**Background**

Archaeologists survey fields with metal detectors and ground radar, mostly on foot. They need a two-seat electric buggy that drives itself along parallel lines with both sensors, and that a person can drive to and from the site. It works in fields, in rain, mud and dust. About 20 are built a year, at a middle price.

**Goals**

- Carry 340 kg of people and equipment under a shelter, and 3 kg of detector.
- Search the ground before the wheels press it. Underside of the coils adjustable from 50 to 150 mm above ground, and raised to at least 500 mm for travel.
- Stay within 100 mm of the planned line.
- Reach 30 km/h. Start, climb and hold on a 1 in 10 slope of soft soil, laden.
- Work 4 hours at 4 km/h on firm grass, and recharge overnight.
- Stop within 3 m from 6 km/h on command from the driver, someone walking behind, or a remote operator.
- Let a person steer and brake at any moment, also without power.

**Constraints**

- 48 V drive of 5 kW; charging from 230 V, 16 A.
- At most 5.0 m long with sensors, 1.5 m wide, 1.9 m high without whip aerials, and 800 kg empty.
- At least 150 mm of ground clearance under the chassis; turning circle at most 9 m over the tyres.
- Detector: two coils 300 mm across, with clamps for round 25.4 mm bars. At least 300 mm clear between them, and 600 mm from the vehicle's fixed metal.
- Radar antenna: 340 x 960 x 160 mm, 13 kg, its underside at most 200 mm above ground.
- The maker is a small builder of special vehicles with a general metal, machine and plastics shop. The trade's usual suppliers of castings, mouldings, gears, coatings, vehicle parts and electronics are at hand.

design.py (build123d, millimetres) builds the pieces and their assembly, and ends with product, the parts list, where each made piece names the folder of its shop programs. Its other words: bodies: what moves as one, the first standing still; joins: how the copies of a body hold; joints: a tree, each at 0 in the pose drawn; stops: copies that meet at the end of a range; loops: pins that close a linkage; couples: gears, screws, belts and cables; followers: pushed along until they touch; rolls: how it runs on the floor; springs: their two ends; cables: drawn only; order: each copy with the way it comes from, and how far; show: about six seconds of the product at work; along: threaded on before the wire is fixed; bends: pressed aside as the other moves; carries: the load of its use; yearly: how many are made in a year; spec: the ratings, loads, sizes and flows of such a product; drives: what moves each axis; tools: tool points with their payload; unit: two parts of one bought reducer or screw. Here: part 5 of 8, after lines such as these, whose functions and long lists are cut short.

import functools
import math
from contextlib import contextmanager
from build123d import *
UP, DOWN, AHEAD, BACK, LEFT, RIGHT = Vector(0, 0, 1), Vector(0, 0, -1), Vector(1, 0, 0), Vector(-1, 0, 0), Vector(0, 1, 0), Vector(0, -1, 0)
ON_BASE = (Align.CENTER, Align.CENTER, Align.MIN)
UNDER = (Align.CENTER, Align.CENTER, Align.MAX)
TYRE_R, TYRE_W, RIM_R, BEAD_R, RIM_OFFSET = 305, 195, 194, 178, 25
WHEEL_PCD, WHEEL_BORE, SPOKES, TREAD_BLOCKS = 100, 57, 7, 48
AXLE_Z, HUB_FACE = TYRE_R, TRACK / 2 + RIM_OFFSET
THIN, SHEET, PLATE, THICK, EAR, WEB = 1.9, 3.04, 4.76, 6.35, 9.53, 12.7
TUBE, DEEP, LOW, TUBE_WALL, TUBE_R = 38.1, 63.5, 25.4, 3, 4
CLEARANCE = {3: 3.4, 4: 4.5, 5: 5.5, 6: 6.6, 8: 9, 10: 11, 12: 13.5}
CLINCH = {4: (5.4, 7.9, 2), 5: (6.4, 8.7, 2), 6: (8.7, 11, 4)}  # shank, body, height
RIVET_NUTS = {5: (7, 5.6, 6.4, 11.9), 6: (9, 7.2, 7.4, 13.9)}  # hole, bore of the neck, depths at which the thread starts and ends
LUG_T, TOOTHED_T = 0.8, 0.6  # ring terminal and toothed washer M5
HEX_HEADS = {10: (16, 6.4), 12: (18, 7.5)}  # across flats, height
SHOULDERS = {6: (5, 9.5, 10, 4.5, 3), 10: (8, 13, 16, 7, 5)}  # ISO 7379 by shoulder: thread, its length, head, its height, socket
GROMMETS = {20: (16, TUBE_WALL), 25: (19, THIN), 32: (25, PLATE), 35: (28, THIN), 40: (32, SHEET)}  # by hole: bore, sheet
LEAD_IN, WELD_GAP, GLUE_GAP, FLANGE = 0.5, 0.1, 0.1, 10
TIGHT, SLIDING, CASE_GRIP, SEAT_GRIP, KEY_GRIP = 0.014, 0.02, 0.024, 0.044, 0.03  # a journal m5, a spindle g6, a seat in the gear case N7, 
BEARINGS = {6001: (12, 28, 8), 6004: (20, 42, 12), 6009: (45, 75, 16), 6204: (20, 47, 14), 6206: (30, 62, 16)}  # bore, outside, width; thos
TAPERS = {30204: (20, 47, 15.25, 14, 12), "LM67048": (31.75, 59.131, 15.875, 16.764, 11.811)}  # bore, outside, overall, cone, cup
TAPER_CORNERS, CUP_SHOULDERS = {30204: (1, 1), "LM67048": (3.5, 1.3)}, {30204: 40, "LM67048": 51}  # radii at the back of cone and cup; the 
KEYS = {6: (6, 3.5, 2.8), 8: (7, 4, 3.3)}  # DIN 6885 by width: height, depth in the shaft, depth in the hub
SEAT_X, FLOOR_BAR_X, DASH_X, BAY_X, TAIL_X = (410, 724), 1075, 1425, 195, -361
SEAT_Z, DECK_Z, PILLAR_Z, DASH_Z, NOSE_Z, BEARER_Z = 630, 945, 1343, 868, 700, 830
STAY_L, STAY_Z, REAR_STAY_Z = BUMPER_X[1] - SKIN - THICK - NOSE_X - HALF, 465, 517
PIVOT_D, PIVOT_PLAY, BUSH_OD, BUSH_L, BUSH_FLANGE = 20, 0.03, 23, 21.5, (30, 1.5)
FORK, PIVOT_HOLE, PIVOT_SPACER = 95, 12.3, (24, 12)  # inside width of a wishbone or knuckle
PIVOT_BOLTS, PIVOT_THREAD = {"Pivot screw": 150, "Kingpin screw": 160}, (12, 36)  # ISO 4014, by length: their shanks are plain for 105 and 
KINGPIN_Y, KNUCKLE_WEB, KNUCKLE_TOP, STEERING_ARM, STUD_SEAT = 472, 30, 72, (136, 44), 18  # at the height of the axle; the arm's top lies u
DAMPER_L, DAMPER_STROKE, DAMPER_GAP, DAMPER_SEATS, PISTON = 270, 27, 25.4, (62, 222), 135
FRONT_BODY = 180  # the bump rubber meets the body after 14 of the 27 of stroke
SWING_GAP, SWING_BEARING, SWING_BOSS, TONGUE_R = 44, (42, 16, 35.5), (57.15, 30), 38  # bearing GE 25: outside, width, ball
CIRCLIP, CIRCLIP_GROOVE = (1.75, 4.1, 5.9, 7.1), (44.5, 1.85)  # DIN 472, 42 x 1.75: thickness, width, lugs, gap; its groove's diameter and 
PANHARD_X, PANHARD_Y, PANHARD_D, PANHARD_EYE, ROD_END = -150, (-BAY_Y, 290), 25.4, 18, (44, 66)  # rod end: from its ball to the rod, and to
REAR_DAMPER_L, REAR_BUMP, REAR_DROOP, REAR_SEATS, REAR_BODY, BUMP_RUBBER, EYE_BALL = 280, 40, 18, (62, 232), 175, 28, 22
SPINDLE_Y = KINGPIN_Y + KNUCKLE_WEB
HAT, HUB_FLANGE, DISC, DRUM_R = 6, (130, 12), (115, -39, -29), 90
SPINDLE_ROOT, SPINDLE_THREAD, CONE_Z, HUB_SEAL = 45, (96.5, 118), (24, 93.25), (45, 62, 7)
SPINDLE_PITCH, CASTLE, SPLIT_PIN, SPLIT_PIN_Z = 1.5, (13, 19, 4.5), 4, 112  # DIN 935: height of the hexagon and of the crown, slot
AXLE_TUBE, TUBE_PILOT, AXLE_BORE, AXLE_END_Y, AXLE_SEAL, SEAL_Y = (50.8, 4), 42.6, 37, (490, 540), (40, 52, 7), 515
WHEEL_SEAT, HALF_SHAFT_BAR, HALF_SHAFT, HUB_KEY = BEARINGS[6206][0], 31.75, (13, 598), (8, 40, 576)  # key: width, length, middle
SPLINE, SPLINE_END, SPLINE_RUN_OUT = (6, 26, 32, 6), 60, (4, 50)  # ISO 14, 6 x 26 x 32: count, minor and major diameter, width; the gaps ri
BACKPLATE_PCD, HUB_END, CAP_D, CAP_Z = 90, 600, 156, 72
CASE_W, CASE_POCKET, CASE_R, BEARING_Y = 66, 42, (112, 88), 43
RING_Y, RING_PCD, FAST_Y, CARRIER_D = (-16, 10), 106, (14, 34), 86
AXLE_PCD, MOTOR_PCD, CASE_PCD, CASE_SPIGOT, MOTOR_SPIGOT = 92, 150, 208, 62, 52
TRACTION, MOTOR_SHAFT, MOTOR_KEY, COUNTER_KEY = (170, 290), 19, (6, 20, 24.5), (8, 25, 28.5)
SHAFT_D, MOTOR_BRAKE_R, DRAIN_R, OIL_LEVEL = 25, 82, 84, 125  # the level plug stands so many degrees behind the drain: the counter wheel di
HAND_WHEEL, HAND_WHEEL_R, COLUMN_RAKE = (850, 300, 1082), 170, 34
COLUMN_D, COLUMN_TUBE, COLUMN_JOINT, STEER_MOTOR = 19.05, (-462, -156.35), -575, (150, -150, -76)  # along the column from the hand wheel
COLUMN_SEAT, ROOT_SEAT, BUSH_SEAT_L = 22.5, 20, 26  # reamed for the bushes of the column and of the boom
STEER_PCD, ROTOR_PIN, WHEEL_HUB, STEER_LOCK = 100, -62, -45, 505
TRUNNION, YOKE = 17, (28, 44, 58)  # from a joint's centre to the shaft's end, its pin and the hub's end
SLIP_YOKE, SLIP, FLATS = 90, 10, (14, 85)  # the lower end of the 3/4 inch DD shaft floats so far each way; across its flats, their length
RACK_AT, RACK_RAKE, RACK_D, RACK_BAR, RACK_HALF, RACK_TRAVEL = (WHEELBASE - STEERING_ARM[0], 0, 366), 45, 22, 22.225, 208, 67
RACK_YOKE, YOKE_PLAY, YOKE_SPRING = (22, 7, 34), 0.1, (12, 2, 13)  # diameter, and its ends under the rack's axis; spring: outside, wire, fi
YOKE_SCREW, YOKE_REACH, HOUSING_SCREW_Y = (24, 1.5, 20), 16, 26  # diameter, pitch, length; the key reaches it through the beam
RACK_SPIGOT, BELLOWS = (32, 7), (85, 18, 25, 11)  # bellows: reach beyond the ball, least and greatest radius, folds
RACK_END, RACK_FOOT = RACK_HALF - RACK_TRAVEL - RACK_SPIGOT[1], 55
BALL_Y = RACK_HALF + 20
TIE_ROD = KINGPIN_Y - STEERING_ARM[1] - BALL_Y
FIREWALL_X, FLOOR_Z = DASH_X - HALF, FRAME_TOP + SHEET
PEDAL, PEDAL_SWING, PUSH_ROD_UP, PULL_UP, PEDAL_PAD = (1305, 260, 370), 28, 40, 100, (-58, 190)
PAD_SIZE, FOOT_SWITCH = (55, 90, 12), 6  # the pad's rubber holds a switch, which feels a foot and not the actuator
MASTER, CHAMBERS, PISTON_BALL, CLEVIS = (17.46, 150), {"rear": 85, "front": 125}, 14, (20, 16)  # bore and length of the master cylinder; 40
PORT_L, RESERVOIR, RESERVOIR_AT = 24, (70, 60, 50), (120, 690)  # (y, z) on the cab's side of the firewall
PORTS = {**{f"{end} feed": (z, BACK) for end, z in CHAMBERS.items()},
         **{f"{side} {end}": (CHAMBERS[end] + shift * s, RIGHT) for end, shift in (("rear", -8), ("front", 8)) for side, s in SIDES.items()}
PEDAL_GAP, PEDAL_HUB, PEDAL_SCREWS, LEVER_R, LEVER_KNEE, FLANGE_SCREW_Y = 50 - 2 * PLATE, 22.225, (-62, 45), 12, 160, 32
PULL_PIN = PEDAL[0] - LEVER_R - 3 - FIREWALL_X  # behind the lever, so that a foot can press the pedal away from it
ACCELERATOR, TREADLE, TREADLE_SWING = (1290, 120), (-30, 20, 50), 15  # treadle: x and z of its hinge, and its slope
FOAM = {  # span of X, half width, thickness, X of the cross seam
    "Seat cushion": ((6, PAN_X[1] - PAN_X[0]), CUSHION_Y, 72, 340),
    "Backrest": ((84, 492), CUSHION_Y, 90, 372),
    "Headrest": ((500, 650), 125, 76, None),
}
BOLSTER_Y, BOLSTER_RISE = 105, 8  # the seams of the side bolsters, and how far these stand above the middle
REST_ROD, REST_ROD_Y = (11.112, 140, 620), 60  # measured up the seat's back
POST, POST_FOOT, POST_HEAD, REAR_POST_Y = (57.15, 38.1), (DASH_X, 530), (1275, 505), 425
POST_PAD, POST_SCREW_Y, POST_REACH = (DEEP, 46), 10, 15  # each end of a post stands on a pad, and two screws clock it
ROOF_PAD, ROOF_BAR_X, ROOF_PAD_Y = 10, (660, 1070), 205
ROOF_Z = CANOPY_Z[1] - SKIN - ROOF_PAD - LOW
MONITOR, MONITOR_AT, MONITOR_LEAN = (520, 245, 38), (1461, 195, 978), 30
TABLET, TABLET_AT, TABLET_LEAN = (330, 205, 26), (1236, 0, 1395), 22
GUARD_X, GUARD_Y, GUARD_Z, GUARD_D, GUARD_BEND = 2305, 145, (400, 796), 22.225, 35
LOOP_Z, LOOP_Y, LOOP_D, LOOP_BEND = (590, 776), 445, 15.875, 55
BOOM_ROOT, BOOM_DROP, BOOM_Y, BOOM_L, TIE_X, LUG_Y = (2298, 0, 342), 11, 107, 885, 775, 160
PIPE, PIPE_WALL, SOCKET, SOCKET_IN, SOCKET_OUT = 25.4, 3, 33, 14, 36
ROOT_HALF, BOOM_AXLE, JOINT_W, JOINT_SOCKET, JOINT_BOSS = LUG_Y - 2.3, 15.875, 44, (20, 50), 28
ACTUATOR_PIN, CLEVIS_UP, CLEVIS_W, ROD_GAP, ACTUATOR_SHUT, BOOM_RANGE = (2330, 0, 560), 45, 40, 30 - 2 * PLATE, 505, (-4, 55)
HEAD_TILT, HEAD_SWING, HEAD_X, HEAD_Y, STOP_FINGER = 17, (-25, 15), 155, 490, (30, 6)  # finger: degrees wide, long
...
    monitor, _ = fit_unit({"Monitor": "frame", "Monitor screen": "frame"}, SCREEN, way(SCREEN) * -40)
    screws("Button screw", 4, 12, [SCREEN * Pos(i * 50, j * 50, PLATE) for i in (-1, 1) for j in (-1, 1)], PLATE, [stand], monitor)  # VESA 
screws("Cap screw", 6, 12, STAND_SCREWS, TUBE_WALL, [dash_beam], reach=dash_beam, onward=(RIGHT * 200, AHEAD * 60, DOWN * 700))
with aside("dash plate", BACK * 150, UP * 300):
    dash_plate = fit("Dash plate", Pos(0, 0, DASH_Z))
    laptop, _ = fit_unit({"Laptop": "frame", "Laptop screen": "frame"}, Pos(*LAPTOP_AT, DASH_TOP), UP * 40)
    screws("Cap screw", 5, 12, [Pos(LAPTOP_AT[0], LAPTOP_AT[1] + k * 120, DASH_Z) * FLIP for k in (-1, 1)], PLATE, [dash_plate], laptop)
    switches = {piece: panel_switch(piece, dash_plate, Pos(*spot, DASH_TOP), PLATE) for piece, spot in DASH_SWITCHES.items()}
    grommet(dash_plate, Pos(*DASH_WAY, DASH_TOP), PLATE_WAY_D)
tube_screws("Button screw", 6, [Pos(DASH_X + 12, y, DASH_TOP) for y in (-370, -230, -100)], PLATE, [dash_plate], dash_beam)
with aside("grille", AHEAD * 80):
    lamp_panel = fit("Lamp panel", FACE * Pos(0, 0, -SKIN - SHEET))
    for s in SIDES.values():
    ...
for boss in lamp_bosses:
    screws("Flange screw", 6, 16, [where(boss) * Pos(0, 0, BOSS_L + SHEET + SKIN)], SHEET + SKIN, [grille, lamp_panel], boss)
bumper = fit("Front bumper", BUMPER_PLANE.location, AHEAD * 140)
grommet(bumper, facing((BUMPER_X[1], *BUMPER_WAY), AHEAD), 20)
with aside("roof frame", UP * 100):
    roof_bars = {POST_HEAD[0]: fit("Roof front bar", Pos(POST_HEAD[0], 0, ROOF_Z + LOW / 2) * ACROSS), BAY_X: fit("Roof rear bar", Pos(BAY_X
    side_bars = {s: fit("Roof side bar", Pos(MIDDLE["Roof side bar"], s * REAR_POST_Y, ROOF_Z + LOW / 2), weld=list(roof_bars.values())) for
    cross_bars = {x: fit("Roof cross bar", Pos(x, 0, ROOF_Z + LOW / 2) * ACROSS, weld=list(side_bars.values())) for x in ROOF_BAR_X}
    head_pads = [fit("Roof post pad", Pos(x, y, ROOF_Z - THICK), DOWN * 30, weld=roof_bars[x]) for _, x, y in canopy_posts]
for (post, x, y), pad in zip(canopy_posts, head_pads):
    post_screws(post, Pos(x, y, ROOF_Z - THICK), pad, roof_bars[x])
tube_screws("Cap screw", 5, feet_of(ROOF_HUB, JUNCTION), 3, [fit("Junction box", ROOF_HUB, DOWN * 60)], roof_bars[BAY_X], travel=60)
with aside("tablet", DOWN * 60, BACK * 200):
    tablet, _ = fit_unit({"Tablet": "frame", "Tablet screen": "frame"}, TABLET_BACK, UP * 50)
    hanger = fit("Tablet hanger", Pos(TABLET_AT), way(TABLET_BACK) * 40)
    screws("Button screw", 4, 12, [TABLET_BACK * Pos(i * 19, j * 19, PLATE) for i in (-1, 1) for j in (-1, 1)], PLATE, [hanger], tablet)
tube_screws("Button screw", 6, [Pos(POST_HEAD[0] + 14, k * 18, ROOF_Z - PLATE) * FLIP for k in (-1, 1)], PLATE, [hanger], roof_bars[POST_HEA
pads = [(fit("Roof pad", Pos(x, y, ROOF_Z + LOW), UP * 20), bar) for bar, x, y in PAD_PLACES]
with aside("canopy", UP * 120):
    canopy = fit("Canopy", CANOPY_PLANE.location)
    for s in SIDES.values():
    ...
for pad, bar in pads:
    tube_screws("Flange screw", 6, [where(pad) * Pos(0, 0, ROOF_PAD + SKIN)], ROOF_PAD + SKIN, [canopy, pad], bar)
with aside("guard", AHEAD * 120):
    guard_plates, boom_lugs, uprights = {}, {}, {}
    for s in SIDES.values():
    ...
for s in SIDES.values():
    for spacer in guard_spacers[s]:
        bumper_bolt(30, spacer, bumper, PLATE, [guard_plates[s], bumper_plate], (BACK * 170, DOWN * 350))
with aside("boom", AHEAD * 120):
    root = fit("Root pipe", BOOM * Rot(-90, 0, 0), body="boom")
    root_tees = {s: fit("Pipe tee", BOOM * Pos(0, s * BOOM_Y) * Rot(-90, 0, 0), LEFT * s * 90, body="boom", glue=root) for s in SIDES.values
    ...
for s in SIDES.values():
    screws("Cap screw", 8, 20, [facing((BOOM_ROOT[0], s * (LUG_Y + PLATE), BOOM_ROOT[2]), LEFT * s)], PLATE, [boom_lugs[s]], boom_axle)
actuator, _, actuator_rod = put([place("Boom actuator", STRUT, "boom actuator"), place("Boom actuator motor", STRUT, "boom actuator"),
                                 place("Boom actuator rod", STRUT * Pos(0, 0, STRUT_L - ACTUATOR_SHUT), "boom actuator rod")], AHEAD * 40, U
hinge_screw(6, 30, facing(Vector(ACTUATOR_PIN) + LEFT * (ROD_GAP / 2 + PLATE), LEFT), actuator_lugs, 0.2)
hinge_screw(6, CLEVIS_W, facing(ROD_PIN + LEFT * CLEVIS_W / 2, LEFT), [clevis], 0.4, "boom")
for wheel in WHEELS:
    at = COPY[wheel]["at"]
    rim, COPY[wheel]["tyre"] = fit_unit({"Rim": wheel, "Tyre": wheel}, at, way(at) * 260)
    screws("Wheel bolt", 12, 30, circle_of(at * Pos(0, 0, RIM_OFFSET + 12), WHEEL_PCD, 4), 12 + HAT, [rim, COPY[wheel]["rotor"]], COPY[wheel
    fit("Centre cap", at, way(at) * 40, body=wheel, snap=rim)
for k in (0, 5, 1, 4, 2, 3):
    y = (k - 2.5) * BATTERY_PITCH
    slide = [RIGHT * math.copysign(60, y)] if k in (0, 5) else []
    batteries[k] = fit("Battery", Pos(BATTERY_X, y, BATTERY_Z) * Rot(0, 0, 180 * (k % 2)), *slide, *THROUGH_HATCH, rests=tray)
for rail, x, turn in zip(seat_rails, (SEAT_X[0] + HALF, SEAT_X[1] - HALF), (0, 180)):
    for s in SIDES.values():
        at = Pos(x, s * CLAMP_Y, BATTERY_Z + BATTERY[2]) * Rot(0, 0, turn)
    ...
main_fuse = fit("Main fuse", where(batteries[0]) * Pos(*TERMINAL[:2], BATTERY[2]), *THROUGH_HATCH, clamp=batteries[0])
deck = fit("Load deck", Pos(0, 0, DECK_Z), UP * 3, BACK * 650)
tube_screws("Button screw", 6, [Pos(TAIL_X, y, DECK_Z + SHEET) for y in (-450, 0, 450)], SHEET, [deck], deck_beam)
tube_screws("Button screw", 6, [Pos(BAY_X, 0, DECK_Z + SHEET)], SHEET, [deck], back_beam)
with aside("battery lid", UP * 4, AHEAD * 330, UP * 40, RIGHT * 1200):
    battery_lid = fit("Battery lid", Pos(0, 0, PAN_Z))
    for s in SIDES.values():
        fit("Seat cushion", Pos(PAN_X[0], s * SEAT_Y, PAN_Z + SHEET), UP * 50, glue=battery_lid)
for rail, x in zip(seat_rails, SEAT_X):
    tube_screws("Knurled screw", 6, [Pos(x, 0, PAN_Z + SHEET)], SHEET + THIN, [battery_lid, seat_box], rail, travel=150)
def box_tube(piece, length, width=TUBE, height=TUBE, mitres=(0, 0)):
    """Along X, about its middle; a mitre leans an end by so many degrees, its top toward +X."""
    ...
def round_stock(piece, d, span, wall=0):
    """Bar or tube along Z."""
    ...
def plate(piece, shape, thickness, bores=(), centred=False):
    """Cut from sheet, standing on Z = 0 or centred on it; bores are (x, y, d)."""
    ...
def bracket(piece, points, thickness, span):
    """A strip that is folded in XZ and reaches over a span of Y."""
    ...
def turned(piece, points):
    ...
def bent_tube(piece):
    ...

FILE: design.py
def foam_form(piece):
    """A pad with round edges; seams part a cushion or backrest into two bolsters and two panels."""
    def pad(border, top):
        rings = [[(x, y, top - drop) for x, y in inset(border, by)] for by, drop in ((6, 34), (16, 8), (42, 0), (56, 0))]
        return skin(Plane.XY, rings, [48] * 4, [14, 14, 6], 0, 0, flat=True)

    (x0, x1), half, height, seam = FOAM[piece]
    if not seam:
        return pad(oblong(x0, x1, half), height)
    lap = 22
    bolster = pad([(x0 + 6, BOLSTER_Y - lap), (x1 - 10, BOLSTER_Y - lap), (x1 - 24, half), (x0 + 6, half)], height)
    panels = [pad(oblong(*span, BOLSTER_Y + reach), height - BOLSTER_RISE) for span, reach in (((x0, seam + lap), 70), ((seam - lap, x1), 60))]
    return panels[0] + panels[1] + [bolster, mirror(bolster, Plane.XZ)]


def upholstery(form, rods):
    with BuildPart() as pad:
        add(form)
        if rods:
            with BuildSketch():
                with Locations([((REST_ROD[1] + REST_ROD[2]) / 2, k * REST_ROD_Y) for k in (-1, 1)]):
                    SlotOverall(REST_ROD[2] - REST_ROD[1] + 14, REST_ROD[0] + 0.5)
            extrude(amount=REST_ROD[0], taper=2.5, mode=Mode.SUBTRACT)
    return pad.part


def make_seat_cushion():
    return upholstery(foam_form("Seat cushion"), False)


def make_backrest():
    return upholstery(foam_form("Backrest"), True)


def make_headrest():
    return upholstery(foam_form("Headrest"), True)


def make_dash_plate():
    return plate("Dash plate", outline([(1070, -430), (DASH_X + 30, -430), (DASH_X + 30, 100), (1140, 100), (1070, 20)], 20), PLATE)


def make_monitor_stand():
    slope = Vector(1, 0).rotate(Axis.Z, 90 - MONITOR_LEAN)
    top, corner = slope * 65, slope * ((DASH_Z - MONITOR_AT[2]) / slope.Y)
    return bracket("Monitor stand", [(top.X, top.Y), (corner.X, corner.Y), (DASH_X + 30 - MONITOR_AT[0], corner.Y)], PLATE, (-65, 65))


def make_tablet_hanger():
    slope, top = Vector(0, 1).rotate(Axis.Z, TABLET_LEAN), ROOF_Z - TABLET_AT[2]
    knee, tip = slope * 60, slope * -32
    return bracket("Tablet hanger", [(POST_HEAD[0] + 28 - TABLET_AT[0], top), (knee.X, top), (knee.X, knee.Y), (tip.X, tip.Y)], PLATE, (-32, 32))


def post_section():
    """An extruded profile with six slots, two chambers and a solid core for its screws."""
    length, width = POST
    with BuildSketch() as profile:
        Polygon(*[(i * (length / 2 - a), j * (width / 2 - b)) for i, j, a, b in ((1, 1, 0, 3), (1, 1, 3, 0), (-1, 1, 3, 0), (-1, 1, 0, 3), (-1, -1, 0, 3), (-1, -1, 3, 0), (1, -1, 3, 0), (1, -1, 0, 3))], align=None)
        with GridLocations(20, width, 2, 2):
            Rectangle(6, 8, mode=Mode.SUBTRACT)
        with GridLocations(length, 0, 2, 1):
            Rectangle(8, 6, mode=Mode.SUBTRACT)
        with GridLocations(32, 0, 2, 1):
            Rectangle(12, 24, mode=Mode.SUBTRACT)
    return profile.face()


def post_level(piece):
    """The way up, as a leaning post sees it."""
    return way(PLACES[piece][0].inverse())


def canopy_post(piece, length):
    """Both ends are cut level."""
    level, shape = post_level(piece), post_section()
    with BuildPart() as post:
        extrude(Pos(0, 0, -20) * shape, amount=length + 40, dir=UP)
        split(bisect_by=Plane((0, 0, 0), z_dir=level))
        split(bisect_by=Plane((0, 0, length), z_dir=-level))
        hole_series(piece)
    return post.part


def make_left_front_post():
    return canopy_post("Left front post", POST_LEAN.length)


def make_right_front_post():
    return canopy_post("Right front post", POST_LEAN.length)


def make_rear_post():
    return canopy_post("Rear post", REAR_POST_L)


def make_roof_front_bar():
    return box_tube("Roof front bar", 2 * (POST_HEAD[1] + 27), DEEP, LOW)


def make_roof_rear_bar():
    return box_tube("Roof rear bar", 2 * (REAR_POST_Y + 32), TUBE, LOW)


def make_roof_side_bar():
    return box_tube("Roof side bar", LENGTH["Roof side bar"], TUBE, LOW)


def make_roof_cross_bar():
    return box_tube("Roof cross bar", LENGTH["Roof cross bar"], TUBE, LOW)


def make_roof_post_pad():
    return plate("Roof post pad", RectangleRounded(*POST_PAD, 3), THICK)


def make_roof_pad():
    return turned("Roof pad", stepped([(30, 0, ROOF_PAD)], [(CLEARANCE[6], 0, ROOF_PAD)]))


# ======== Guard, boom and head ========


def make_guard_plate():
    return plate("Guard plate", outline([(-44, -72), (4, -90), (4, BOOM_ROOT[2] - 22 - STAY_Z), (26, BOOM_ROOT[2] - 22 - STAY_Z), (26, 80), (-44, 80)], 6), PLATE, centred=True)


def make_guard_upright():
    return bent_tube("Guard upright")


def make_guard_cap():
    return plate("Guard cap", Circle(GUARD_D / 2 - 0.5), THIN)


def make_guard_loop():
    return bent_tube("Guard loop")


def make_lamp_hoop():
    return bent_tube("Lamp hoop")


def make_guard_web():
    return plate("Guard web", Rectangle(GUARD_X - GUARD_D / 2 - GUARD_FOOT, 40, align=(Align.MIN, Align.CENTER)), PLATE, centred=True)


def make_boom_lug():
    return plate("Boom lug", Circle(16) + Rectangle(BOOM_ROOT[0] - GUARD_FOOT, 32, align=(Align.MAX, Align.CENTER)), PLATE, centred=True)


def make_actuator_lug():
    x, y = GUARD_X - ACTUATOR_PIN[0], LOOP_Z[0] - ACTUATOR_PIN[2]
    return plate("Actuator lug", belt((0, 0, 11), (x, y - 10, 11)), PLATE, [(x, y, LOOP_D)], centred=True)


def pipe(piece, start, end):
    return round_stock(piece, PIPE, (start, end), PIPE_WALL)


def make_root_pipe():
    return pipe("Root pipe", -ROOT_HALF, ROOT_HALF)


def make_boom_pipe():
    return pipe("Boom pipe", SOCKET_IN, BOOM_L - JOINT_SOCKET[0])


def make_tie_pipe():
    return pipe("Tie pipe", SOCKET_IN - BOOM_Y, BOOM_Y - SOCKET_IN)


def make_head_pipe():
    return pipe("Head pipe", SOCKET_IN - HEAD_Y, HEAD_Y - SOCKET_IN)


def make_head_end_pipe():
    return pipe("Head end pipe", SOCKET_IN - HEAD_X, HEAD_X - SOCKET_IN)


def make_head_collar():
    wide, long = STOP_FINGER
    with BuildPart() as collar:
        revolve(section(stepped([(38, 0, 15)], [(PIPE + 0.3, 0, 15)])), Axis.Z)
        revolve(Rot(0, 0, -wide / 2) * section([(13.5, -long), (18.5, -long), (18.5, 1), (13.5, 1)]), Axis.Z, wide)
    return collar.part


def make_actuator_clevis():
    with BuildPart() as clevis:
        extrude(Plane.XZ * belt((0, 0, 19), (0, CLEVIS_UP, 11)), amount=CLEVIS_W / 2, both=True)
        with Locations((0, 0, 22)):
            Box(60, ROD_GAP, 60, align=ON_BASE, mode=Mode.SUBTRACT)
        add(rod(RIGHT * CLEVIS_W, LEFT * CLEVIS_W, PIPE + 0.3), mode=Mode.SUBTRACT)
        hole_series("Actuator clevis")
    return clevis.part


def make_head_joint():
    with BuildPart() as joint:
        add(rod(RIGHT * JOINT_W / 2, LEFT * JOINT_W / 2, 38))
        add(rod((0, 0, 0), BACK * JOINT_SOCKET[1], 35))
        Cylinder(10, JOINT_BOSS, align=ON_BASE)
        add([rod(RIGHT * JOINT_W, LEFT * JOINT_W, PIPE + 0.4), rod(BACK * JOINT_SOCKET[0], BACK * JOINT_SOCKET[1], PIPE + 0.3)], mode=Mode.SUBTRACT)
        wide, long = STOP_FINGER[0] + HEAD_SWING[1] - HEAD_SWING[0], STOP_FINGER[1]
        for side, start in ((LEFT, HEAD_SWING[0]), (RIGHT, -HEAD_SWING[1])):  # the collar's finger runs in this notch
            revolve(facing(side * JOINT_W / 2, side, AHEAD) * Rot(0, 0, start - STOP_FINGER[0] / 2) * section([(10, -long), (20, -long), (20, 0), (10, 0)]), Axis((0, 0, 0), side), wide, mode=Mode.SUBTRACT)
        hole_series("Head joint")
    return joint.part


def make_boom_bush():
    return turned("Boom bush", stepped([(ROOT_SEAT + 0.08, -25, 0), (28, 0, 2)], [(BOOM_AXLE + 0.15, -25, 2)]))


def make_boom_axle():
    return round_stock("Boom axle", BOOM_AXLE, (-LUG_Y, LUG_Y))

# ======== Standard parts ========


def screw(d, length, head, socket=0):
    """head: its (r, z) outline above the shank, or (across flats, height) of a hexagon."""
    with BuildPart() as part:
        revolve(section([(0, -length), (d / 2 - 0.5, -length), (d / 2, 0.5 - length), (d / 2, 0), *(head if socket else [(0, 0)])]), Axis.Z)
        if socket:
            extrude(Pos(0, 0, head[-1][1]) * hexagon(socket), amount=-0.55 * head[-1][1], mode=Mode.SUBTRACT)
        else:
            extrude(hexagon(head[0]), amount=head[1])
    return part.part


def make_cap_screw(d, length):
    r, key = {3: (2.75, 2.5), 4: (3.5, 3), 5: (4.25, 4), 6: (5, 5), 8: (6.5, 6)}[d]
    return screw(d, length, [(r, 0), (r, 0.9 * d), (r - 0.1 * d, d), (0, d)], key)


def make_button_screw(d, length):
    r, height, key = {4: (3.8, 2.2, 2.5), 6: (5.25, 3.3, 4), 8: (7, 4.4, 5)}[d]
    return screw(d, length, [(r, 0), (r, 0.15 * height), (0.8 * r, 0.65 * height), (0.48 * r, height), (0, height)], key)


def make_flange_screw(d, length):
    rim, lip, r, height, key = {4: (4.7, 0.8, 3.4, 2.2, 2.5), 6: (6.8, 1.2, 5, 3.3, 4)}[d]
    return screw(d, length, [(rim, 0), (rim, lip), (r, lip), (0.8 * r, 0.75 * height), (0.52 * r, height), (0, height)], key)


def make_hex_bolt(d, length):
    return screw(d, length, HEX_HEADS[d])


def make_lock_bolt(d, length):
    with BuildPart() as part:
        add(screw(d, length, (15, 9)))
        Cylinder(10.4, 1.5, align=ON_BASE)
    return part.part


def make_shoulder_screw(d, length):
    thread_d, thread_l, head_d, head_h, key = SHOULDERS[d]
    with BuildPart() as pin:
        revolve(section(stepped([(thread_d, -length - thread_l, -length), (d - 0.03, -length, 0), (head_d, 0, head_h)])), Axis.Z)
        extrude(Pos(0, 0, head_h) * hexagon(key), amount=-0.55 * head_h, mode=Mode.SUBTRACT)
    return pin.part


def make_wheel_bolt(d, length):
    return screw(d, length, (17, 14))


def nut(d, height, insert=0):
    flats = {5: 8, 8: 13, 10: 16, 12: 18, 16: 24}[d]
    with BuildPart() as part:
        extrude(hexagon(flats), amount=height)
        if insert:
            Cylinder(0.44 * flats, insert, align=ON_BASE)
        Cylinder(d / 2, 2 * d, align=ON_BASE, mode=Mode.SUBTRACT)
    return part.part


def make_lock_nut(d):
    return nut(d, *{5: (4.7, 6.2), 8: (6.8, 9.2), 10: (8.4, 11.4), 12: (10.8, 14.4)}[d])


def make_thin_nut(d):
    return nut(d, d / 2)


def ring(outside, inside, start, end):
    with BuildPart() as part:
        revolve(section([(inside / 2, start), (outside / 2, start), (outside / 2, end), (inside / 2, end)]), Axis.Z)
    return part.part


def make_washer():
    return ring(30, 17, 0, 3)


def make_panel_nut():
    return ring(29, 22, 0, 6)


def make_standoff():
    return ring(4.2, 3, 0, STANDOFF)


def make_clinch_nut(d):
    shank, body, height = CLINCH[d]
    return turned("", [(d / 2, -0.9), (shank / 2, -0.9), (shank / 2, 0), (body / 2, 0), (body / 2, height), (d / 2, height)])


def make_pivot_nut():
    return nut(12, 10, 12)


def make_castle_nut():
    body, crown, slot = CASTLE
    with BuildPart() as part:
        add(nut(16, body, crown))
        with Locations((0, 0, body)), PolarLocations(0, 3, angular_range=180):
            Box(30, slot, crown, align=ON_BASE, mode=Mode.SUBTRACT)
    return part.part


def make_split_pin():
    """Along X; one leg is bent up over the spindle's end."""
    d = SPLIT_PIN - 0.3
    eye = Pos(14.6, 0) * (Circle(3.7) - Circle(1.8))
    with BuildPart() as pin:
        add([rod(BACK * 13, AHEAD * 12, d), rod(BACK * 9.1, BACK * 9.1 + UP * 7, 2)])
        extrude(eye, amount=1.4, both=True)
    return pin.part


def make_rivet_nut(d):
    outside, neck, start, end = RIVET_NUTS[d]
    return turned("", [(d / 2, -end), (outside / 2 - 0.4, -end), (outside / 2, 0.4 - end), (outside / 2, 0), (neck / 2, 0), (neck / 2, -start), (d / 2, -start)])


def make_grommet(d):
    (bore, sheet), r, lip = GROMMETS[d], d / 2, 2.2
    return turned("", [(bore / 2, -sheet - lip), (r, -sheet - lip), (r + 2, -sheet), (r, -sheet), (r, 0), (r + 4, 0), (r + 3, lip), (bore / 2, lip)])


def make_clip(piece):
    """Its foot lies under Z = 0."""
    (wide, high), x = CLIPS[piece], CLIP_FOOT
    strap = folded([(-8, -CLIP_T), (x, -CLIP_T), (x, high - CLIP_T), (x + wide, high - CLIP_T), (x + wide, -CLIP_T)], CLIP_T, 1)
    with BuildPart() as clip:
        extrude(Plane.XZ * strap, amount=7.5, both=True)
        hole_series(piece)
    return clip.part


def make_lid_gasket():
    (length, width, _), (wide, thick, _) = BOX, GASKET
    with BuildPart() as gasket:
        Box(length, width, thick, align=ON_BASE)
        chamfer(gasket.edges().group_by(Axis.Z)[0], 1.7)
        Box(length - 2 * wide, width - 2 * wide, thick, align=ON_BASE, mode=Mode.SUBTRACT)
    return gasket.part


def make_knurled_screw(length):
    return turned("", contour((0, -length), (3, -length), (3, 0), (6, 0), (6, 10), (12, 10), (12, 15), (0, 15)))


def make_earth_stud():
    return turned("", [(0, 0), (2.5, 0), (2.5, 11.4), (1.9, 12), (0, 12)])


def make_toothed_washer():
    with BuildPart() as washer:
        add(ring(10, 5.3, 0, TOOTHED_T))
        with PolarLocations(5, 8):
            Box(2.4, 1.6, 2, mode=Mode.SUBTRACT)
    return washer.part


def make_ring_terminal():
    with BuildPart() as terminal:
        extrude(belt((0, 0, 5), (10, 0, 2)), amount=LUG_T, dir=UP)
        Cylinder(2.65, 4, mode=Mode.SUBTRACT)
        add(rod((8, 0, 2.5), (16, 0, 2.5), 5))
    return terminal.part


def make_insert():
    return ring(9, 8, -12, 0)


def make_dowel():
    return turned("Dowel", stepped([(6, 0, 20)]))


def make_spring_pin():
    return ring(6, 3.6, -15, 15)


def make_key(width, length):
    with BuildPart() as key:
        extrude(belt((-(length - width) / 2, 0, width / 2), ((length - width) / 2, 0, width / 2)), amount=KEYS[width][0], dir=UP)
    return key.part


def make_oil_plug():
    return screw(16, 12, [(10.5, 0), (10.5, 3), (0, 3)], 8)


def make_breather_plug():
    with BuildPart() as plug:
        add(screw(16, 12, (22, 7)))
        Cylinder(8, 16, align=ON_BASE)
    return plug.part


def make_yoke_screw():
    d, _, length = YOKE_SCREW
    with BuildPart() as set_screw:
        revolve(section(stepped([(d, 0, length)])), Axis.Z)
        extrude(Pos(0, 0, length) * hexagon(d / 2), amount=-length / 2, mode=Mode.SUBTRACT)
    return set_screw.part


def make_hose_union():
    d, tail, ferrule = HOSE_UNION
    with BuildPart() as union:
        add(screw(d, tail, (14, 6)))
        Cylinder(HOSE_D / 2 + 1.5, ferrule, align=ON_BASE)
    return union.part


def make_pivot_screw(piece):
    return make_hex_bolt(PIVOT_THREAD[0], PIVOT_BOLTS[piece])


def ball_sleeve(d, neck, length, bore):
    """The ball of a spherical joint with a spacer at each side, along Z."""
    with BuildPart() as ball:
        Sphere(d / 2)
        Cylinder(neck / 2, length)
        Cylinder(bore / 2, length + d, mode=Mode.SUBTRACT)
    return ball.part


def make_swing_ball():
    return ball_sleeve(SWING_BEARING[2], 24, SWING_GAP, PIVOT_HOLE)


def make_swing_bearing():
    outside, width, ball = SWING_BEARING
    with BuildPart() as outer_ring:
        Cylinder(outside / 2, width)
        Sphere(ball / 2 + 0.03, mode=Mode.SUBTRACT)
    return outer_ring.part


def make_circlip():
    (thickness, width, lugs, gap), r = CIRCLIP, CIRCLIP_GROOVE[0] / 2
    eyes = [(k * (gap / 2 + 2.5), lugs / 2 + 1 - r) for k in (-1, 1)]
    with BuildPart() as circlip:
        with BuildSketch():
            Circle(r)
            with Locations((0, -0.2 * width)):
                Circle(r - 0.8 * width, mode=Mode.SUBTRACT)
            with Locations(eyes):
                Circle(lugs / 2 - 0.1)
                Circle(1.25, mode=Mode.SUBTRACT)
            Rectangle(gap, 2 * r, align=(Align.CENTER, Align.MAX), mode=Mode.SUBTRACT)
        extrude(amount=thickness)
    return circlip.part


def make_rod_end_ball():
    return ball_sleeve(28.6, 19, TUBE, PIVOT_HOLE)


def make_rod_end():
    with BuildPart() as end:
        Cylinder(21, 15)
        add([rod(AHEAD * 12, AHEAD * 24, 14), rod(AHEAD * 22, AHEAD * ROD_END[1], 16)])
        Sphere(14.33, mode=Mode.SUBTRACT)
    return end.part


def make_pivot_bush():
    span = (BUSH_FLANGE[1] - BUSH_L, BUSH_FLANGE[1])
    return turned("Pivot bush", [(PIVOT_D / 2, span[0]), (BUSH_OD / 2, span[0]), (BUSH_OD / 2, 0), (BUSH_FLANGE[0] / 2, 0), (BUSH_FLANGE[0] / 2, span[1]), (PIVOT_D / 2, span[1])])


def make_outer_ring(size):
    bore, outside, width = BEARINGS[size]
    return ring(outside, bore + 0.32 * (outside - bore) + 0.1, 0, width)


def make_inner_ring(size):
    bore, outside, width = BEARINGS[size]
    return ring(bore + 0.32 * (outside - bore), bore, 0, width)


def make_cup(size):
    _, outside, _, _, width = TAPERS[size]
    profile = section([(outside / 2 - 5.4, 0), (outside / 2, 0), (outside / 2, width), (outside / 2 - 5.4 + width / 4, width)])
    with BuildPart() as cup:
        revolve(radiused(profile, TAPER_CORNERS[size][1], (outside / 2, 0)), Axis.Z)
    return cup.part


def make_cone(size):
    bore, outside, overall, width, _ = TAPERS[size]
    race, corner = lambda z: (outside / 2 - 5.45 + z / 4, z), TAPER_CORNERS[size][0]
    profile = section([(bore / 2, overall - width), race(overall - width), race(overall - 2.5), (bore / 2 + corner + 3.5, overall), (bore / 2, overall)])
    with BuildPart() as cone:
        revolve(radiused(profile, corner, (bore / 2, overall)), Axis.Z)
    return cone.part


def lip_seal(shaft, outside, width):
    r, rim = shaft / 2, outside / 2
    return turned("", [(r + 0.6, 0), (rim, 0), (rim, width), (rim - 1.5, width), (rim - 1.5, 1.5), (r + 1.6, 1.5), (r + 1.6, width - 1), (r, width - 1), (r, width - 2)])


def make_axle_seal():
    return lip_seal(*AXLE_SEAL)


def make_hub_seal():
    return lip_seal(*HUB_SEAL)


def make_grease_cap():
    r = TAPERS[30204][1] / 2
    return turned("", [(r - 1, -4), (r + 0.03, -4), (r + 0.03, 0), (r + 2, 0), (r + 2, 2), (r, 2), (r - 1, 20), (r - 5, 24), (0, 24), (0, 23), (r - 5.4, 23), (r - 2, 19.6)])


def make_thumb_screw():
    return turned("", stepped([(8, -20, 0), (16, 0, 12), (30, 12, 18)]))


# ======== Bought units of the drive, brakes and steering ========


def make_differential_carrier():
    bore, _, width = BEARINGS[6009]
    end, flange = BEARING_Y + width, RING_Y[0] - FLANGE
    outside = [(bore + TIGHT, -end, -BEARING_Y), (53, -BEARING_Y, -40), (CARRIER_D, -40, flange), (RING_PCD + 18, flange, RING_Y[0]), (CARRIER_D, RING_Y[0], 40), (53, 40, BEARING_Y), (bore + TIGHT, BEARING_Y, end)]
    with BuildPart() as carrier:
        revolve(section(stepped(outside, [(37, -end, -34), (70, -34, 34), (37, 34, end)])), Axis.Z)
        Cylinder(18, 2 * HALF_SHAFT[0] - 0.2)  # spider
        add(rod(RIGHT * 38, LEFT * 38, 16))
        hole_series("Differential carrier")
    return carrier.part


def make_differential_side_gear():
    start, end, (count, minor, major, width) = HALF_SHAFT[0], BEARING_Y + BEARINGS[6009][2], SPLINE
    with BuildPart() as gear:
        revolve(section([(0, start), (20, start), (31, 26), (31, 33.9), (18.45, 33.9), (18.45, end), (0, end)]), Axis.Z)
        with BuildSketch(Plane.XY.offset(start)):
            Circle(minor / 2)
            with PolarLocations(minor / 2, count):
                Rectangle(major / 2, width)
            Circle(major / 2, mode=Mode.INTERSECT)
        extrude(amount=end - start, mode=Mode.SUBTRACT)
    return gear.part


def make_traction_motor():
    d, end = TRACTION
    with BuildPart() as motor:
        revolve(section(stepped([(MOTOR_SPIGOT - 0.06, 50, CASE_W), (d, CASE_W, CASE_W + 28), (d - 22, CASE_W + 28, end - 20), (d, end - 20, end)], [(24.1, 50, 104), (101, 104, end - 36), (24.1, end - 36, end)])), Axis.Z)
        with BuildSketch(Plane.XY.offset(CASE_W + 28)):
            with PolarLocations(d / 2 - 6.5, 16):
                Rectangle(12, 5)
        extrude(amount=end - CASE_W - 48)
        with Locations((0, d / 2, end - 70)):
            Box(70, 40, 80)  # terminal box
        hole_series("Traction motor")
    return motor.part


def make_traction_rotor():
    with BuildPart() as rotor:
        revolve(section(stepped([(MOTOR_SHAFT, FAST_Y[0] - 0.5, FAST_Y[1] + 1), (24, FAST_Y[1] + 1, 105), (100, 105, TRACTION[1] - 37), (24, TRACTION[1] - 37, TRACTION[1] + 30)])), Axis.Z)
        shaft_keyway(MOTOR_SHAFT, *MOTOR_KEY)
        hole_series("Traction rotor")
    return rotor.part


def make_motor_brake():
    start = TRACTION[1]
    return turned("Motor brake", contour((12.05, start), (MOTOR_BRAKE_R, start), (MOTOR_BRAKE_R, start + 32), (34, start + 32), (34, start + 35), (0, start + 35), (0, start + 31), (12.05, start + 31)))


def make_drum_brake():
    with BuildPart() as brake:
        Cylinder(98, 4, align=ON_BASE)
        Cylinder(27.5, 4, align=ON_BASE, mode=Mode.SUBTRACT)
        for start in (14, 194):  # shoes
            revolve(Rot(0, 0, start) * section([(68, 4), (76, 4), (76, 8), (DRUM_R - 0.3, 8), (DRUM_R - 0.3, 36), (68, 36)]), Axis.Z, 152)
        with Locations((76, 0, 4)):
            Box(18, 30, 24, align=ON_BASE)  # wheel cylinder
        hole_series("Drum brake")
    return brake.part


def make_brake_drum():
    return turned("Brake drum", contour((WHEEL_BORE / 2, 0), (DRUM_R, 0), (DRUM_R, -33), (DRUM_R + 10, -33), (DRUM_R + 10, 0), (DRUM_R + 4, HAT), (WHEEL_BORE / 2, HAT)))


def make_brake_disc():
    r, low, high = DISC
    return turned("Brake disc", contour((WHEEL_BORE / 2, 0), (66, 0), (66, low), (r, low), (r, high), (72.5, high), (72.5, HAT), (WHEEL_BORE / 2, HAT)))


def make_brake_caliper():
    hat = HUB_FACE - HAT - SPINDLE_Y - WEB
    with BuildPart() as caliper:
        extrude(outline([(79, -50), (112, -50), (136, -26), (136, 26), (112, 50), (79, 50)], 10), amount=54, dir=UP)
        with Locations((0, 0, hat + DISC[1] - 0.3)):
            Cylinder(DISC[0] + 2, DISC[2] - DISC[1] + 0.6, align=ON_BASE, mode=Mode.SUBTRACT)
        hole_series("Brake caliper")
    return caliper.part


def damper_eye(z):
    add(rod((-DAMPER_GAP / 2 + 0.1, 0, z), (DAMPER_GAP / 2 - 0.1, 0, z), 30))
    add(rod((-DAMPER_GAP, 0, z), (DAMPER_GAP, 0, z), 10.2), mode=Mode.SUBTRACT)


def make_damper_body():
    seat, reach = DAMPER_SEATS[0], DAMPER_STROKE + 5
    with BuildPart() as body:
        revolve(section([(0, 8), (10, 8), (10, 45), (19, 47), (19, seat - 6), (38, seat - 6), (38, seat), (19, seat), (19, FRONT_BODY), (7.05, FRONT_BODY), (7.05, PISTON + reach), (15, PISTON + reach),
                         (15, PISTON - reach), (0, PISTON - reach)]), Axis.Z)
        damper_eye(0)
    return body.part


def make_damper_rod():
    seat = DAMPER_SEATS[1]
    with BuildPart() as piston_rod:
        revolve(section([(0, PISTON - 5), (14.95, PISTON - 5), (14.95, PISTON + 5), (7, PISTON + 5), (7, seat), (38, seat), (38, seat + 6), (10, seat + 8), (10, DAMPER_L - 8), (0, DAMPER_L - 8)]), Axis.Z)
        damper_eye(DAMPER_L)
    return piston_rod.part


def coil_spring(seats, wire, turns, radius=31):
    low, high = seats
    with BuildPart() as spring:
        with BuildLine() as coil:
            Helix((high - low - wire) / turns, high - low - wire, radius, center=(0, 0, low + wire / 2))
        with BuildSketch(Plane(coil.line @ 0, z_dir=coil.line % 0)):
            Circle(wire / 2)
        sweep(path=coil.line, is_frenet=True)
    return spring.part


def make_damper_spring():
    return coil_spring(DAMPER_SEATS, 10, 8)


def make_yoke_spring():
    outside, wire, length = YOKE_SPRING
    return coil_spring((0, length), wire, 4.5, (outside - wire) / 2)


def ball_eye(z):
    add(rod((-7, 0, z), (7, 0, z), 32))
    with Locations((0, 0, z)):
        Sphere(EYE_BALL / 2 + 0.03, mode=Mode.SUBTRACT)


def make_rear_damper_body():
    seat, low, high = REAR_SEATS[0], PISTON - REAR_BUMP - 5, PISTON + REAR_DROOP + 5
    with BuildPart() as body:
        revolve(section([(0, 12), (6.5, 12), (6.5, 24), (10, 45), (19, 47), (19, seat - 6), (38, seat - 6), (38, seat), (19, seat), (19, REAR_BODY), (7.05, REAR_BODY), (7.05, high), (15, high), (15, low), (0, low)]), Axis.Z)
        ball_eye(0)
    return body.part


def make_rear_damper_rod():
    seat, neck = REAR_SEATS[1], REAR_DAMPER_L - 12
    with BuildPart() as piston_rod:
        revolve(section([(0, PISTON - 5), (14.95, PISTON - 5), (14.95, PISTON + 5), (7, PISTON + 5), (7, seat), (38, seat), (38, seat + 6), (10, seat + 8), (6.5, neck - 8), (6.5, neck), (0, neck)]), Axis.Z)
        ball_eye(REAR_DAMPER_L)
    return piston_rod.part


def make_rear_damper_spring():
    return coil_spring(REAR_SEATS, 11.5, 7.5)


def make_bump_rubber(top):
    return turned("", [(7, top - BUMP_RUBBER), (13, top - BUMP_RUBBER), (19, top), (7, top)])


def make_damper_ball():
    return ball_sleeve(EYE_BALL, 14, DAMPER_GAP, 10.2)


def make_inner_ball_socket():
    seat = RACK_HALF - BALL_Y
    with BuildPart() as socket:
        revolve(section(stepped([(12, seat - 18, seat), (30, seat, 5)])), Axis.Z)
        Sphere(11.05, mode=Mode.SUBTRACT)
    return socket.part


def make_tie_rod():
    with BuildPart() as bar:
        Sphere(11)
        Cylinder(6, TIE_ROD - 32, align=ON_BASE)
    return bar.part


def make_rack_bellows():
    """From the spigot of the rack's bush, over the ball joint, to the tie rod."""
    (reach, least, most, folds), (spigot, seat), wall = BELLOWS, RACK_SPIGOT, 1.5
    start = RACK_END - BALL_Y
    step = (reach - 10 - start - seat) / (2 * folds)
    waves = [((least, most - wall)[k % 2], start + seat + k * step) for k in range(1, 2 * folds)]
    inside = [(spigot / 2 - 0.15, start), (spigot / 2 - 0.15, start + seat), *waves, (least, reach - 10), (6, reach - 5), (6, reach)]
    return turned("", inside + [(r + wall + (2 if r == 6 else 0), z) for r, z in inside[::-1]])


def make_tie_rod_end():
    with BuildPart() as end:
        revolve(section(contour((0, -4), (14, -4), (14, 10), (10, 13), (0, 13))), Axis.Z)
        add(rod((8, 0, 0), (60, 0, 0), 19))
        Sphere(9.05, mode=Mode.SUBTRACT)
        with Locations((0, 0, -4)):
            Cylinder(13, 8, align=UNDER, mode=Mode.SUBTRACT)
        add(rod((26, 0, 0), (60, 0, 0), 12), mode=Mode.SUBTRACT)
    return end.part


def make_ball_stud():
    seat = -STUD_SEAT
    with BuildPart() as stud:
        revolve(section(stepped([(10, seat - 24, seat), (16, seat, seat + 3), (9, seat + 3, 0)])), Axis.Z)
        Sphere(9)
    return stud.part


def yoke_fork(end):
    floor = YOKE[0]
    revolve(section(stepped([(32, floor - 4, end)])), Axis.Z)
    extrude(Plane.YZ * (belt((0, 0, 9), (0, floor, 9))), amount=20, both=True)
    add([Solid.make_box(28, 40, 2 * (floor - 5), Plane((-14, -20, 5 - floor))), rod(BACK * 21, AHEAD * 21, 9.06)], mode=Mode.SUBTRACT)


def make_joint_yoke():
    floor, pin, end = YOKE
    with BuildPart() as yoke:
        yoke_fork(end)
        add([rod((0, 0, floor), (0, 0, end), COLUMN_D + 0.05), rod((-21, 0, pin), (21, 0, pin), 6)], mode=Mode.SUBTRACT)
    return yoke.part


def make_slip_yoke():
    with BuildPart() as yoke:
        yoke_fork(SLIP_YOKE)
        with BuildSketch(Plane.XY.offset(YOKE[0])):
            Circle(COLUMN_D / 2 + 0.04)
            Rectangle(FLATS[0] + 0.08, 2 * COLUMN_D, mode=Mode.INTERSECT)
        extrude(amount=SLIP_YOKE, mode=Mode.SUBTRACT)
    return yoke.part


def make_joint_cross():
    with BuildPart() as cross:
        Box(14, 14, 13)
        for arm in (AHEAD, LEFT):
            add([rod(arm * -19.5, arm * 19.5, 9), rod(arm * -13.95, arm * 13.95, 11)])
    return cross.part


def make_steering_motor():
    d, low, high = STEER_MOTOR
    return turned("Steering motor", contour((18.05, low), (d / 2 - 8, low), (d / 2, low + 8), (d / 2, low + 30), (d / 2 - 2, low + 30), (d / 2 - 2, low + 34), (d / 2, low + 34), (d / 2, high), (18.05, high)))


def make_steering_rotor():
    d, low, high = STEER_MOTOR
    bore = COLUMN_D / 2 + 0.03
    with BuildPart() as rotor:
        revolve(section(contour((bore, low + 2), (18, low + 2), (18, high + 0.3), (d / 2, high + 0.3), (d / 2 - 4, high + 6), (16, high + 6), (16, WHEEL_HUB - 8), (33, WHEEL_HUB - 8), (33, WHEEL_HUB), (bore, WHEEL_HUB))), Axis.Z)
        add(rod((-20, 0, ROTOR_PIN), (20, 0, ROTOR_PIN), 6), mode=Mode.SUBTRACT)
        hole_series("Steering rotor")
    return rotor.part


def make_hand_wheel():
    r = HAND_WHEEL_R - 14
    spoke = outline([(34, WHEEL_HUB), (48, WHEEL_HUB), (r, -7), (r, 7), (44, WHEEL_HUB + 12), (34, WHEEL_HUB + 8)])
    with BuildPart() as wheel:
        Torus(r, 14)
        revolve(section(stepped([(80, WHEEL_HUB, WHEEL_HUB + 8), (34, WHEEL_HUB + 8, WHEEL_HUB + 18)])), Axis.Z)
        for angle in (60, 180, 300):
            extrude(Rot(0, 0, angle) * (Plane.XZ * spoke), amount=14, both=True)
        hole_series("Hand wheel")
    return wheel.part


def firewall_unit(piece, d, length, bore, depth, beside):
    """A cylinder on a two-bolt flange, with a bore for its rod and what it carries beside it."""
    with BuildPart() as unit:
        extrude(belt((-FLANGE_SCREW_Y, 0, 9), (0, 0, 21), (FLANGE_SCREW_Y, 0, 9), (0, 0, 21)), amount=13, dir=UP)
        Cylinder(d / 2, length, align=ON_BASE)
        add(beside)
        Cylinder(bore / 2, depth, align=ON_BASE, mode=Mode.SUBTRACT)
        hole_series(piece)
    return unit.part


def make_master_cylinder():
    ports = [rod(UP * z, UP * z + out * PORT_L, 12) for z, out in PORTS.values()]
    return firewall_unit("Master cylinder", 36, MASTER[1], MASTER[0], 70, ports)


def make_brake_piston():
    with BuildPart() as piston:
        revolve(section(stepped([(MASTER[0] - 0.06, PISTON_BALL - 2.5, 40)])), Axis.Z)
        with Locations((0, 0, PISTON_BALL)):
            Sphere(5.03, mode=Mode.SUBTRACT)
    return piston.part


def make_push_rod():
    pin, (wide, high) = PEDAL[0] - FIREWALL_X, CLEVIS
    with BuildPart() as link:
        add(rod(UP * (pin + 30), UP * PISTON_BALL, 7))
        with Locations((0, 0, PISTON_BALL)):
            Sphere(5)
        extrude(Pos(0, 0, pin + 36) * hexagon(13), amount=4, dir=UP)  # jam nut
        with Locations((0, 0, pin - 9)):
            Box(wide, high, 45, align=ON_BASE)
            Box(EAR + 0.6, high, 35, align=ON_BASE, mode=Mode.SUBTRACT)
        hole_series("Push rod")
    return link.part


def make_brake_switch():
    with BuildPart() as switch:
        add(screw(10, 9, (22, 10)))
        Cylinder(9, 30, align=ON_BASE)
    return switch.part


def make_foot_switch():
    with BuildPart() as switch:
        with BuildSketch():
            RectangleRounded(*PAD_SIZE)
        extrude(amount=FOOT_SWITCH)
        with Locations((0, 0, FOOT_SWITCH)), GridLocations(10, 0, 5, 1):
            Box(4, PAD_SIZE[1] - 20, 3)
    return switch.part


def make_brake_reservoir():
    with BuildPart() as tank:
        add(footed_unit("Brake reservoir", size=RESERVOIR))
        add(rod((0, 0, RESERVOIR[2] / 2), (0, RESERVOIR[1] / 2 + 16, RESERVOIR[2] / 2), 38))  # filler cap
    return tank.part


def make_brake_actuator():
    return firewall_unit("Brake actuator", 36, 150, 22.1, 125, [rod((0, 0, 134), (-38, 0, 134), 24), rod((-40, 0, 86), (-40, 0, 150), 42)])


def make_brake_actuator_rod():
    with BuildPart() as pull_rod:
        revolve(section(stepped([(22, PULL_PIN - 9, 70)])), Axis.Z)
        with Locations((0, 0, -16)):
            Box(EAR + 1, 30, 120, align=UNDER, mode=Mode.SUBTRACT)  # long clevis
        hole_series("Brake actuator rod")
    return pull_rod.part


def make_accelerator_base():
    stop = TREADLE[1] + (58 - TREADLE[0]) * math.tan(math.radians(TREADLE[2] - TREADLE_SWING))
    with BuildPart() as base:
        extrude(outline(oblong(-45, 70, 58), 8), amount=6, dir=UP)
        for side in (-1, 1):
            extrude(Plane.XZ.offset(side * 32.2) * belt((TREADLE[0], TREADLE[1], 10), (TREADLE[0], 10, 10)), amount=6, dir=RIGHT * side)
        add(rod((TREADLE[0], -36, TREADLE[1]), (TREADLE[0], 36, TREADLE[1]), 8))
        extrude(Plane.XZ * outline([(10, 3), (66, 3), (66, stop), (58, stop)]), amount=22, both=True)  # sensor housing
        hole_series("Accelerator base")
    return base.part


def make_accelerator_treadle():
    with BuildPart() as treadle:
        extrude(Plane.XZ * belt((*TREADLE[:2], 7), (TREADLE[0] - 11, 9, 3)), amount=20, both=True)  # heel
        with Locations(Pos(TREADLE[0], 0, TREADLE[1]) * Rot(0, -TREADLE[2], 0)):
            Cylinder(8, 64, rotation=(90, 0, 0))
            Box(170, 64, 8, align=(Align.MIN, Align.CENTER, Align.MIN))
            with Locations([(x, 0, 8) for x in range(50, 170, 18)]):
                Box(6, 56, 4)
            Cylinder(4.05, 64, rotation=(90, 0, 0), mode=Mode.SUBTRACT)
    return treadle.part


# ======== Wheels ========


def make_rim():
    half, pad = 76, RIM_OFFSET
    barrel = [(RIM_R, half), (RIM_R, half + 10), (RIM_R - 6, half + 12), (BEAD_R - 6, half + 2), (BEAD_R - 8, 46), (BEAD_R - 22, 30), (BEAD_R - 22, -20), (BEAD_R - 6, -44), (BEAD_R - 5, -half - 5),
              (RIM_R, -half - 8), (RIM_R, -half), (BEAD_R, -half), (BEAD_R, -42), (BEAD_R - 17, -18), (BEAD_R - 17, 28), (BEAD_R, 46), (BEAD_R, half)]
    bowl = [(WHEEL_BORE / 2, pad), (74, pad), (100, 54), (100, 66), (CAP_D / 2 + 2, CAP_Z), (CAP_D / 2 - 6, CAP_Z), (CAP_D / 2 - 6, CAP_Z - 4),
            (CAP_D / 2 - 5.4, CAP_Z - 4), (CAP_D / 2 - 5.4, CAP_Z - 9), (CAP_D / 2 - 6, CAP_Z - 9), (CAP_D / 2 - 6, pad + 20), (64, pad + 12), (WHEEL_BORE / 2, pad + 12)]
    with BuildPart() as rim:
        revolve(section(barrel), Axis.Z)
        revolve(section(bowl), Axis.Z)
        with BuildSketch(Plane.XY.offset(56)) as spokes:
            with PolarLocations(0, SPOKES):
                Polygon((88, -27), (BEAD_R - 4, -24), (BEAD_R - 4, 24), (88, 27), align=None)
        extrude(spokes.sketch, amount=22, taper=12)
        with BuildSketch(Plane.XY.offset(78)):
            with PolarLocations(134, SPOKES):
                SlotOverall(66, 15)
        extrude(amount=-8, mode=Mode.SUBTRACT)
        hole_series("Rim")
    return rim.part


def make_tyre():
    half, bead = TYRE_W / 2, 76
    with BuildPart() as tyre:
        with BuildSketch(Plane.XZ):
            with BuildLine():
                Polyline((RIM_R + 1, bead), (BEAD_R, bead), (BEAD_R, bead - 12), (RIM_R + 6, bead - 6))
                Spline((RIM_R + 6, bead - 6), (245, half - 7), (TYRE_R - 24, half - 18), (TYRE_R - 16, half - 36))
                Polyline((TYRE_R - 16, half - 36), (TYRE_R - 16, 0), (TYRE_R, 0), (TYRE_R, half - 34))
                Spline((TYRE_R, half - 34), (TYRE_R - 14, half - 11), (245, half), (RIM_R + 10, half - 9), (RIM_R + 1, bead), tangents=((0, 1), (-0.4, -1)))
            make_face()
            with Locations([(TYRE_R, z) for z in (16, 48)]):
                Rectangle(14, 7, mode=Mode.SUBTRACT)
            mirror(about=Plane.XZ)
        revolve(axis=Axis.Z)
        with BuildSketch(Plane.XY.offset(-half)):
            with PolarLocations(TYRE_R, TREAD_BLOCKS):
                Rectangle(13, 5)
        extrude(amount=TYRE_W, mode=Mode.SUBTRACT)
    return tyre.part


def make_centre_cap():
    r = CAP_D / 2
    with BuildPart() as cap:
        revolve(section([(r - 8, CAP_Z - 8), (r - 6.3, CAP_Z - 8), (r - 5.5, CAP_Z - 4.6), (r - 5.5, CAP_Z - 4), (r - 6, CAP_Z - 4), (r - 6, CAP_Z),
                         (r, CAP_Z), (r, CAP_Z + 4), (r - 6, CAP_Z + 10), (0, CAP_Z + 14), (0, CAP_Z + 11), (r - 8, CAP_Z + 7)]), Axis.Z)
        extrude(Pos(0, 0, CAP_Z + 11.5) * belt((-30, 0, 16), (30, 0, 16)), amount=5, dir=UP, taper=20)
    return cap.part


# ======== Electrics, lamps and instruments ========


def make_battery():
    """Size GC8: four cells, with both posts along one side."""
    length, width, height = BATTERY
    with BuildPart() as battery:
        extrude(outline(oblong(-length / 2, length / 2, width / 2), 8), amount=height, dir=UP)
        with Locations([(k * TERMINAL[0], TERMINAL[1], height) for k in (-1, 1)]):
            Cylinder(POLE_D / 2, TERMINAL[2], align=ON_BASE)
        with Locations((0, 0, height)), GridLocations(42, 0, 4, 1):
            Cylinder(14, 10, align=ON_BASE)  # vent caps
    return battery.part


def footed_unit(piece, fins=0, studs=(), size=None):
    """A case with a foot at each end, cooling fins and terminal studs."""
    length, width, height = size or {**BAY_UNITS, **BOX_UNITS}[piece][1]
    with BuildPart() as unit:
        extrude(outline(oblong(-length / 2, length / 2, width / 2), 6), amount=height, dir=UP)
        extrude(outline(oblong(-length / 2 - 2 * FOOT, length / 2 + 2 * FOOT, min(width / 2 - 7, 20)), 5), amount=3, dir=UP)
        if fins:
            with Locations((0, 0, height)), GridLocations(0, (width - 16) / fins, 1, fins):
                Box(length, 5, 20, mode=Mode.SUBTRACT)
        if studs:
            with Locations([(x, y, height) for x, y in studs]):
                Cylinder(5, STUD, align=ON_BASE)
        hole_series(piece)
    return unit.part


def make_motor_controller():
    return footed_unit("Motor controller", studs=[(x, -60) for x in CONTROLLER_STUDS])


def make_main_contactor():
    return footed_unit("Main contactor", studs=TWO_STUDS)


def make_main_fuse():
    """A covered holder that is clamped on the pack's positive post."""
    reach, width, height = POST_FUSE
    with BuildPart() as holder:
        extrude(belt((-reach, 0, width / 2), (0, 0, width / 2)), amount=height, dir=UP)
        fillet(holder.edges().group_by(Axis.Z)[-1], 3)
        Cylinder(POLE_D / 2, TERMINAL[2], align=ON_BASE, mode=Mode.SUBTRACT)
    return holder.part


def make_isolator():
    r, (y, end) = ISOLATOR_D / 2, ISOLATOR_STUD
    with BuildPart() as switch:
        extrude(belt((0, -ISOLATOR_SCREW, 8), (0, 0, r + 5), (0, ISOLATOR_SCREW, 8), (0, 0, r + 5)), amount=4, dir=UP)
        revolve(section(stepped([(ISOLATOR_D, end + STUD, 0), (36, 0, 20)])), Axis.Z)
        extrude(Plane.XZ * outline([(-8, 18), (8, 18), (26, 32), (26, 44), (-26, 44), (-26, 32)], 3), amount=4, both=True)  # key
        add([rod((k * y, 0, end), (k * y, 0, end + STUD), 10) for k in (-1, 1)])
        hole_series("Isolator")
    return switch.part
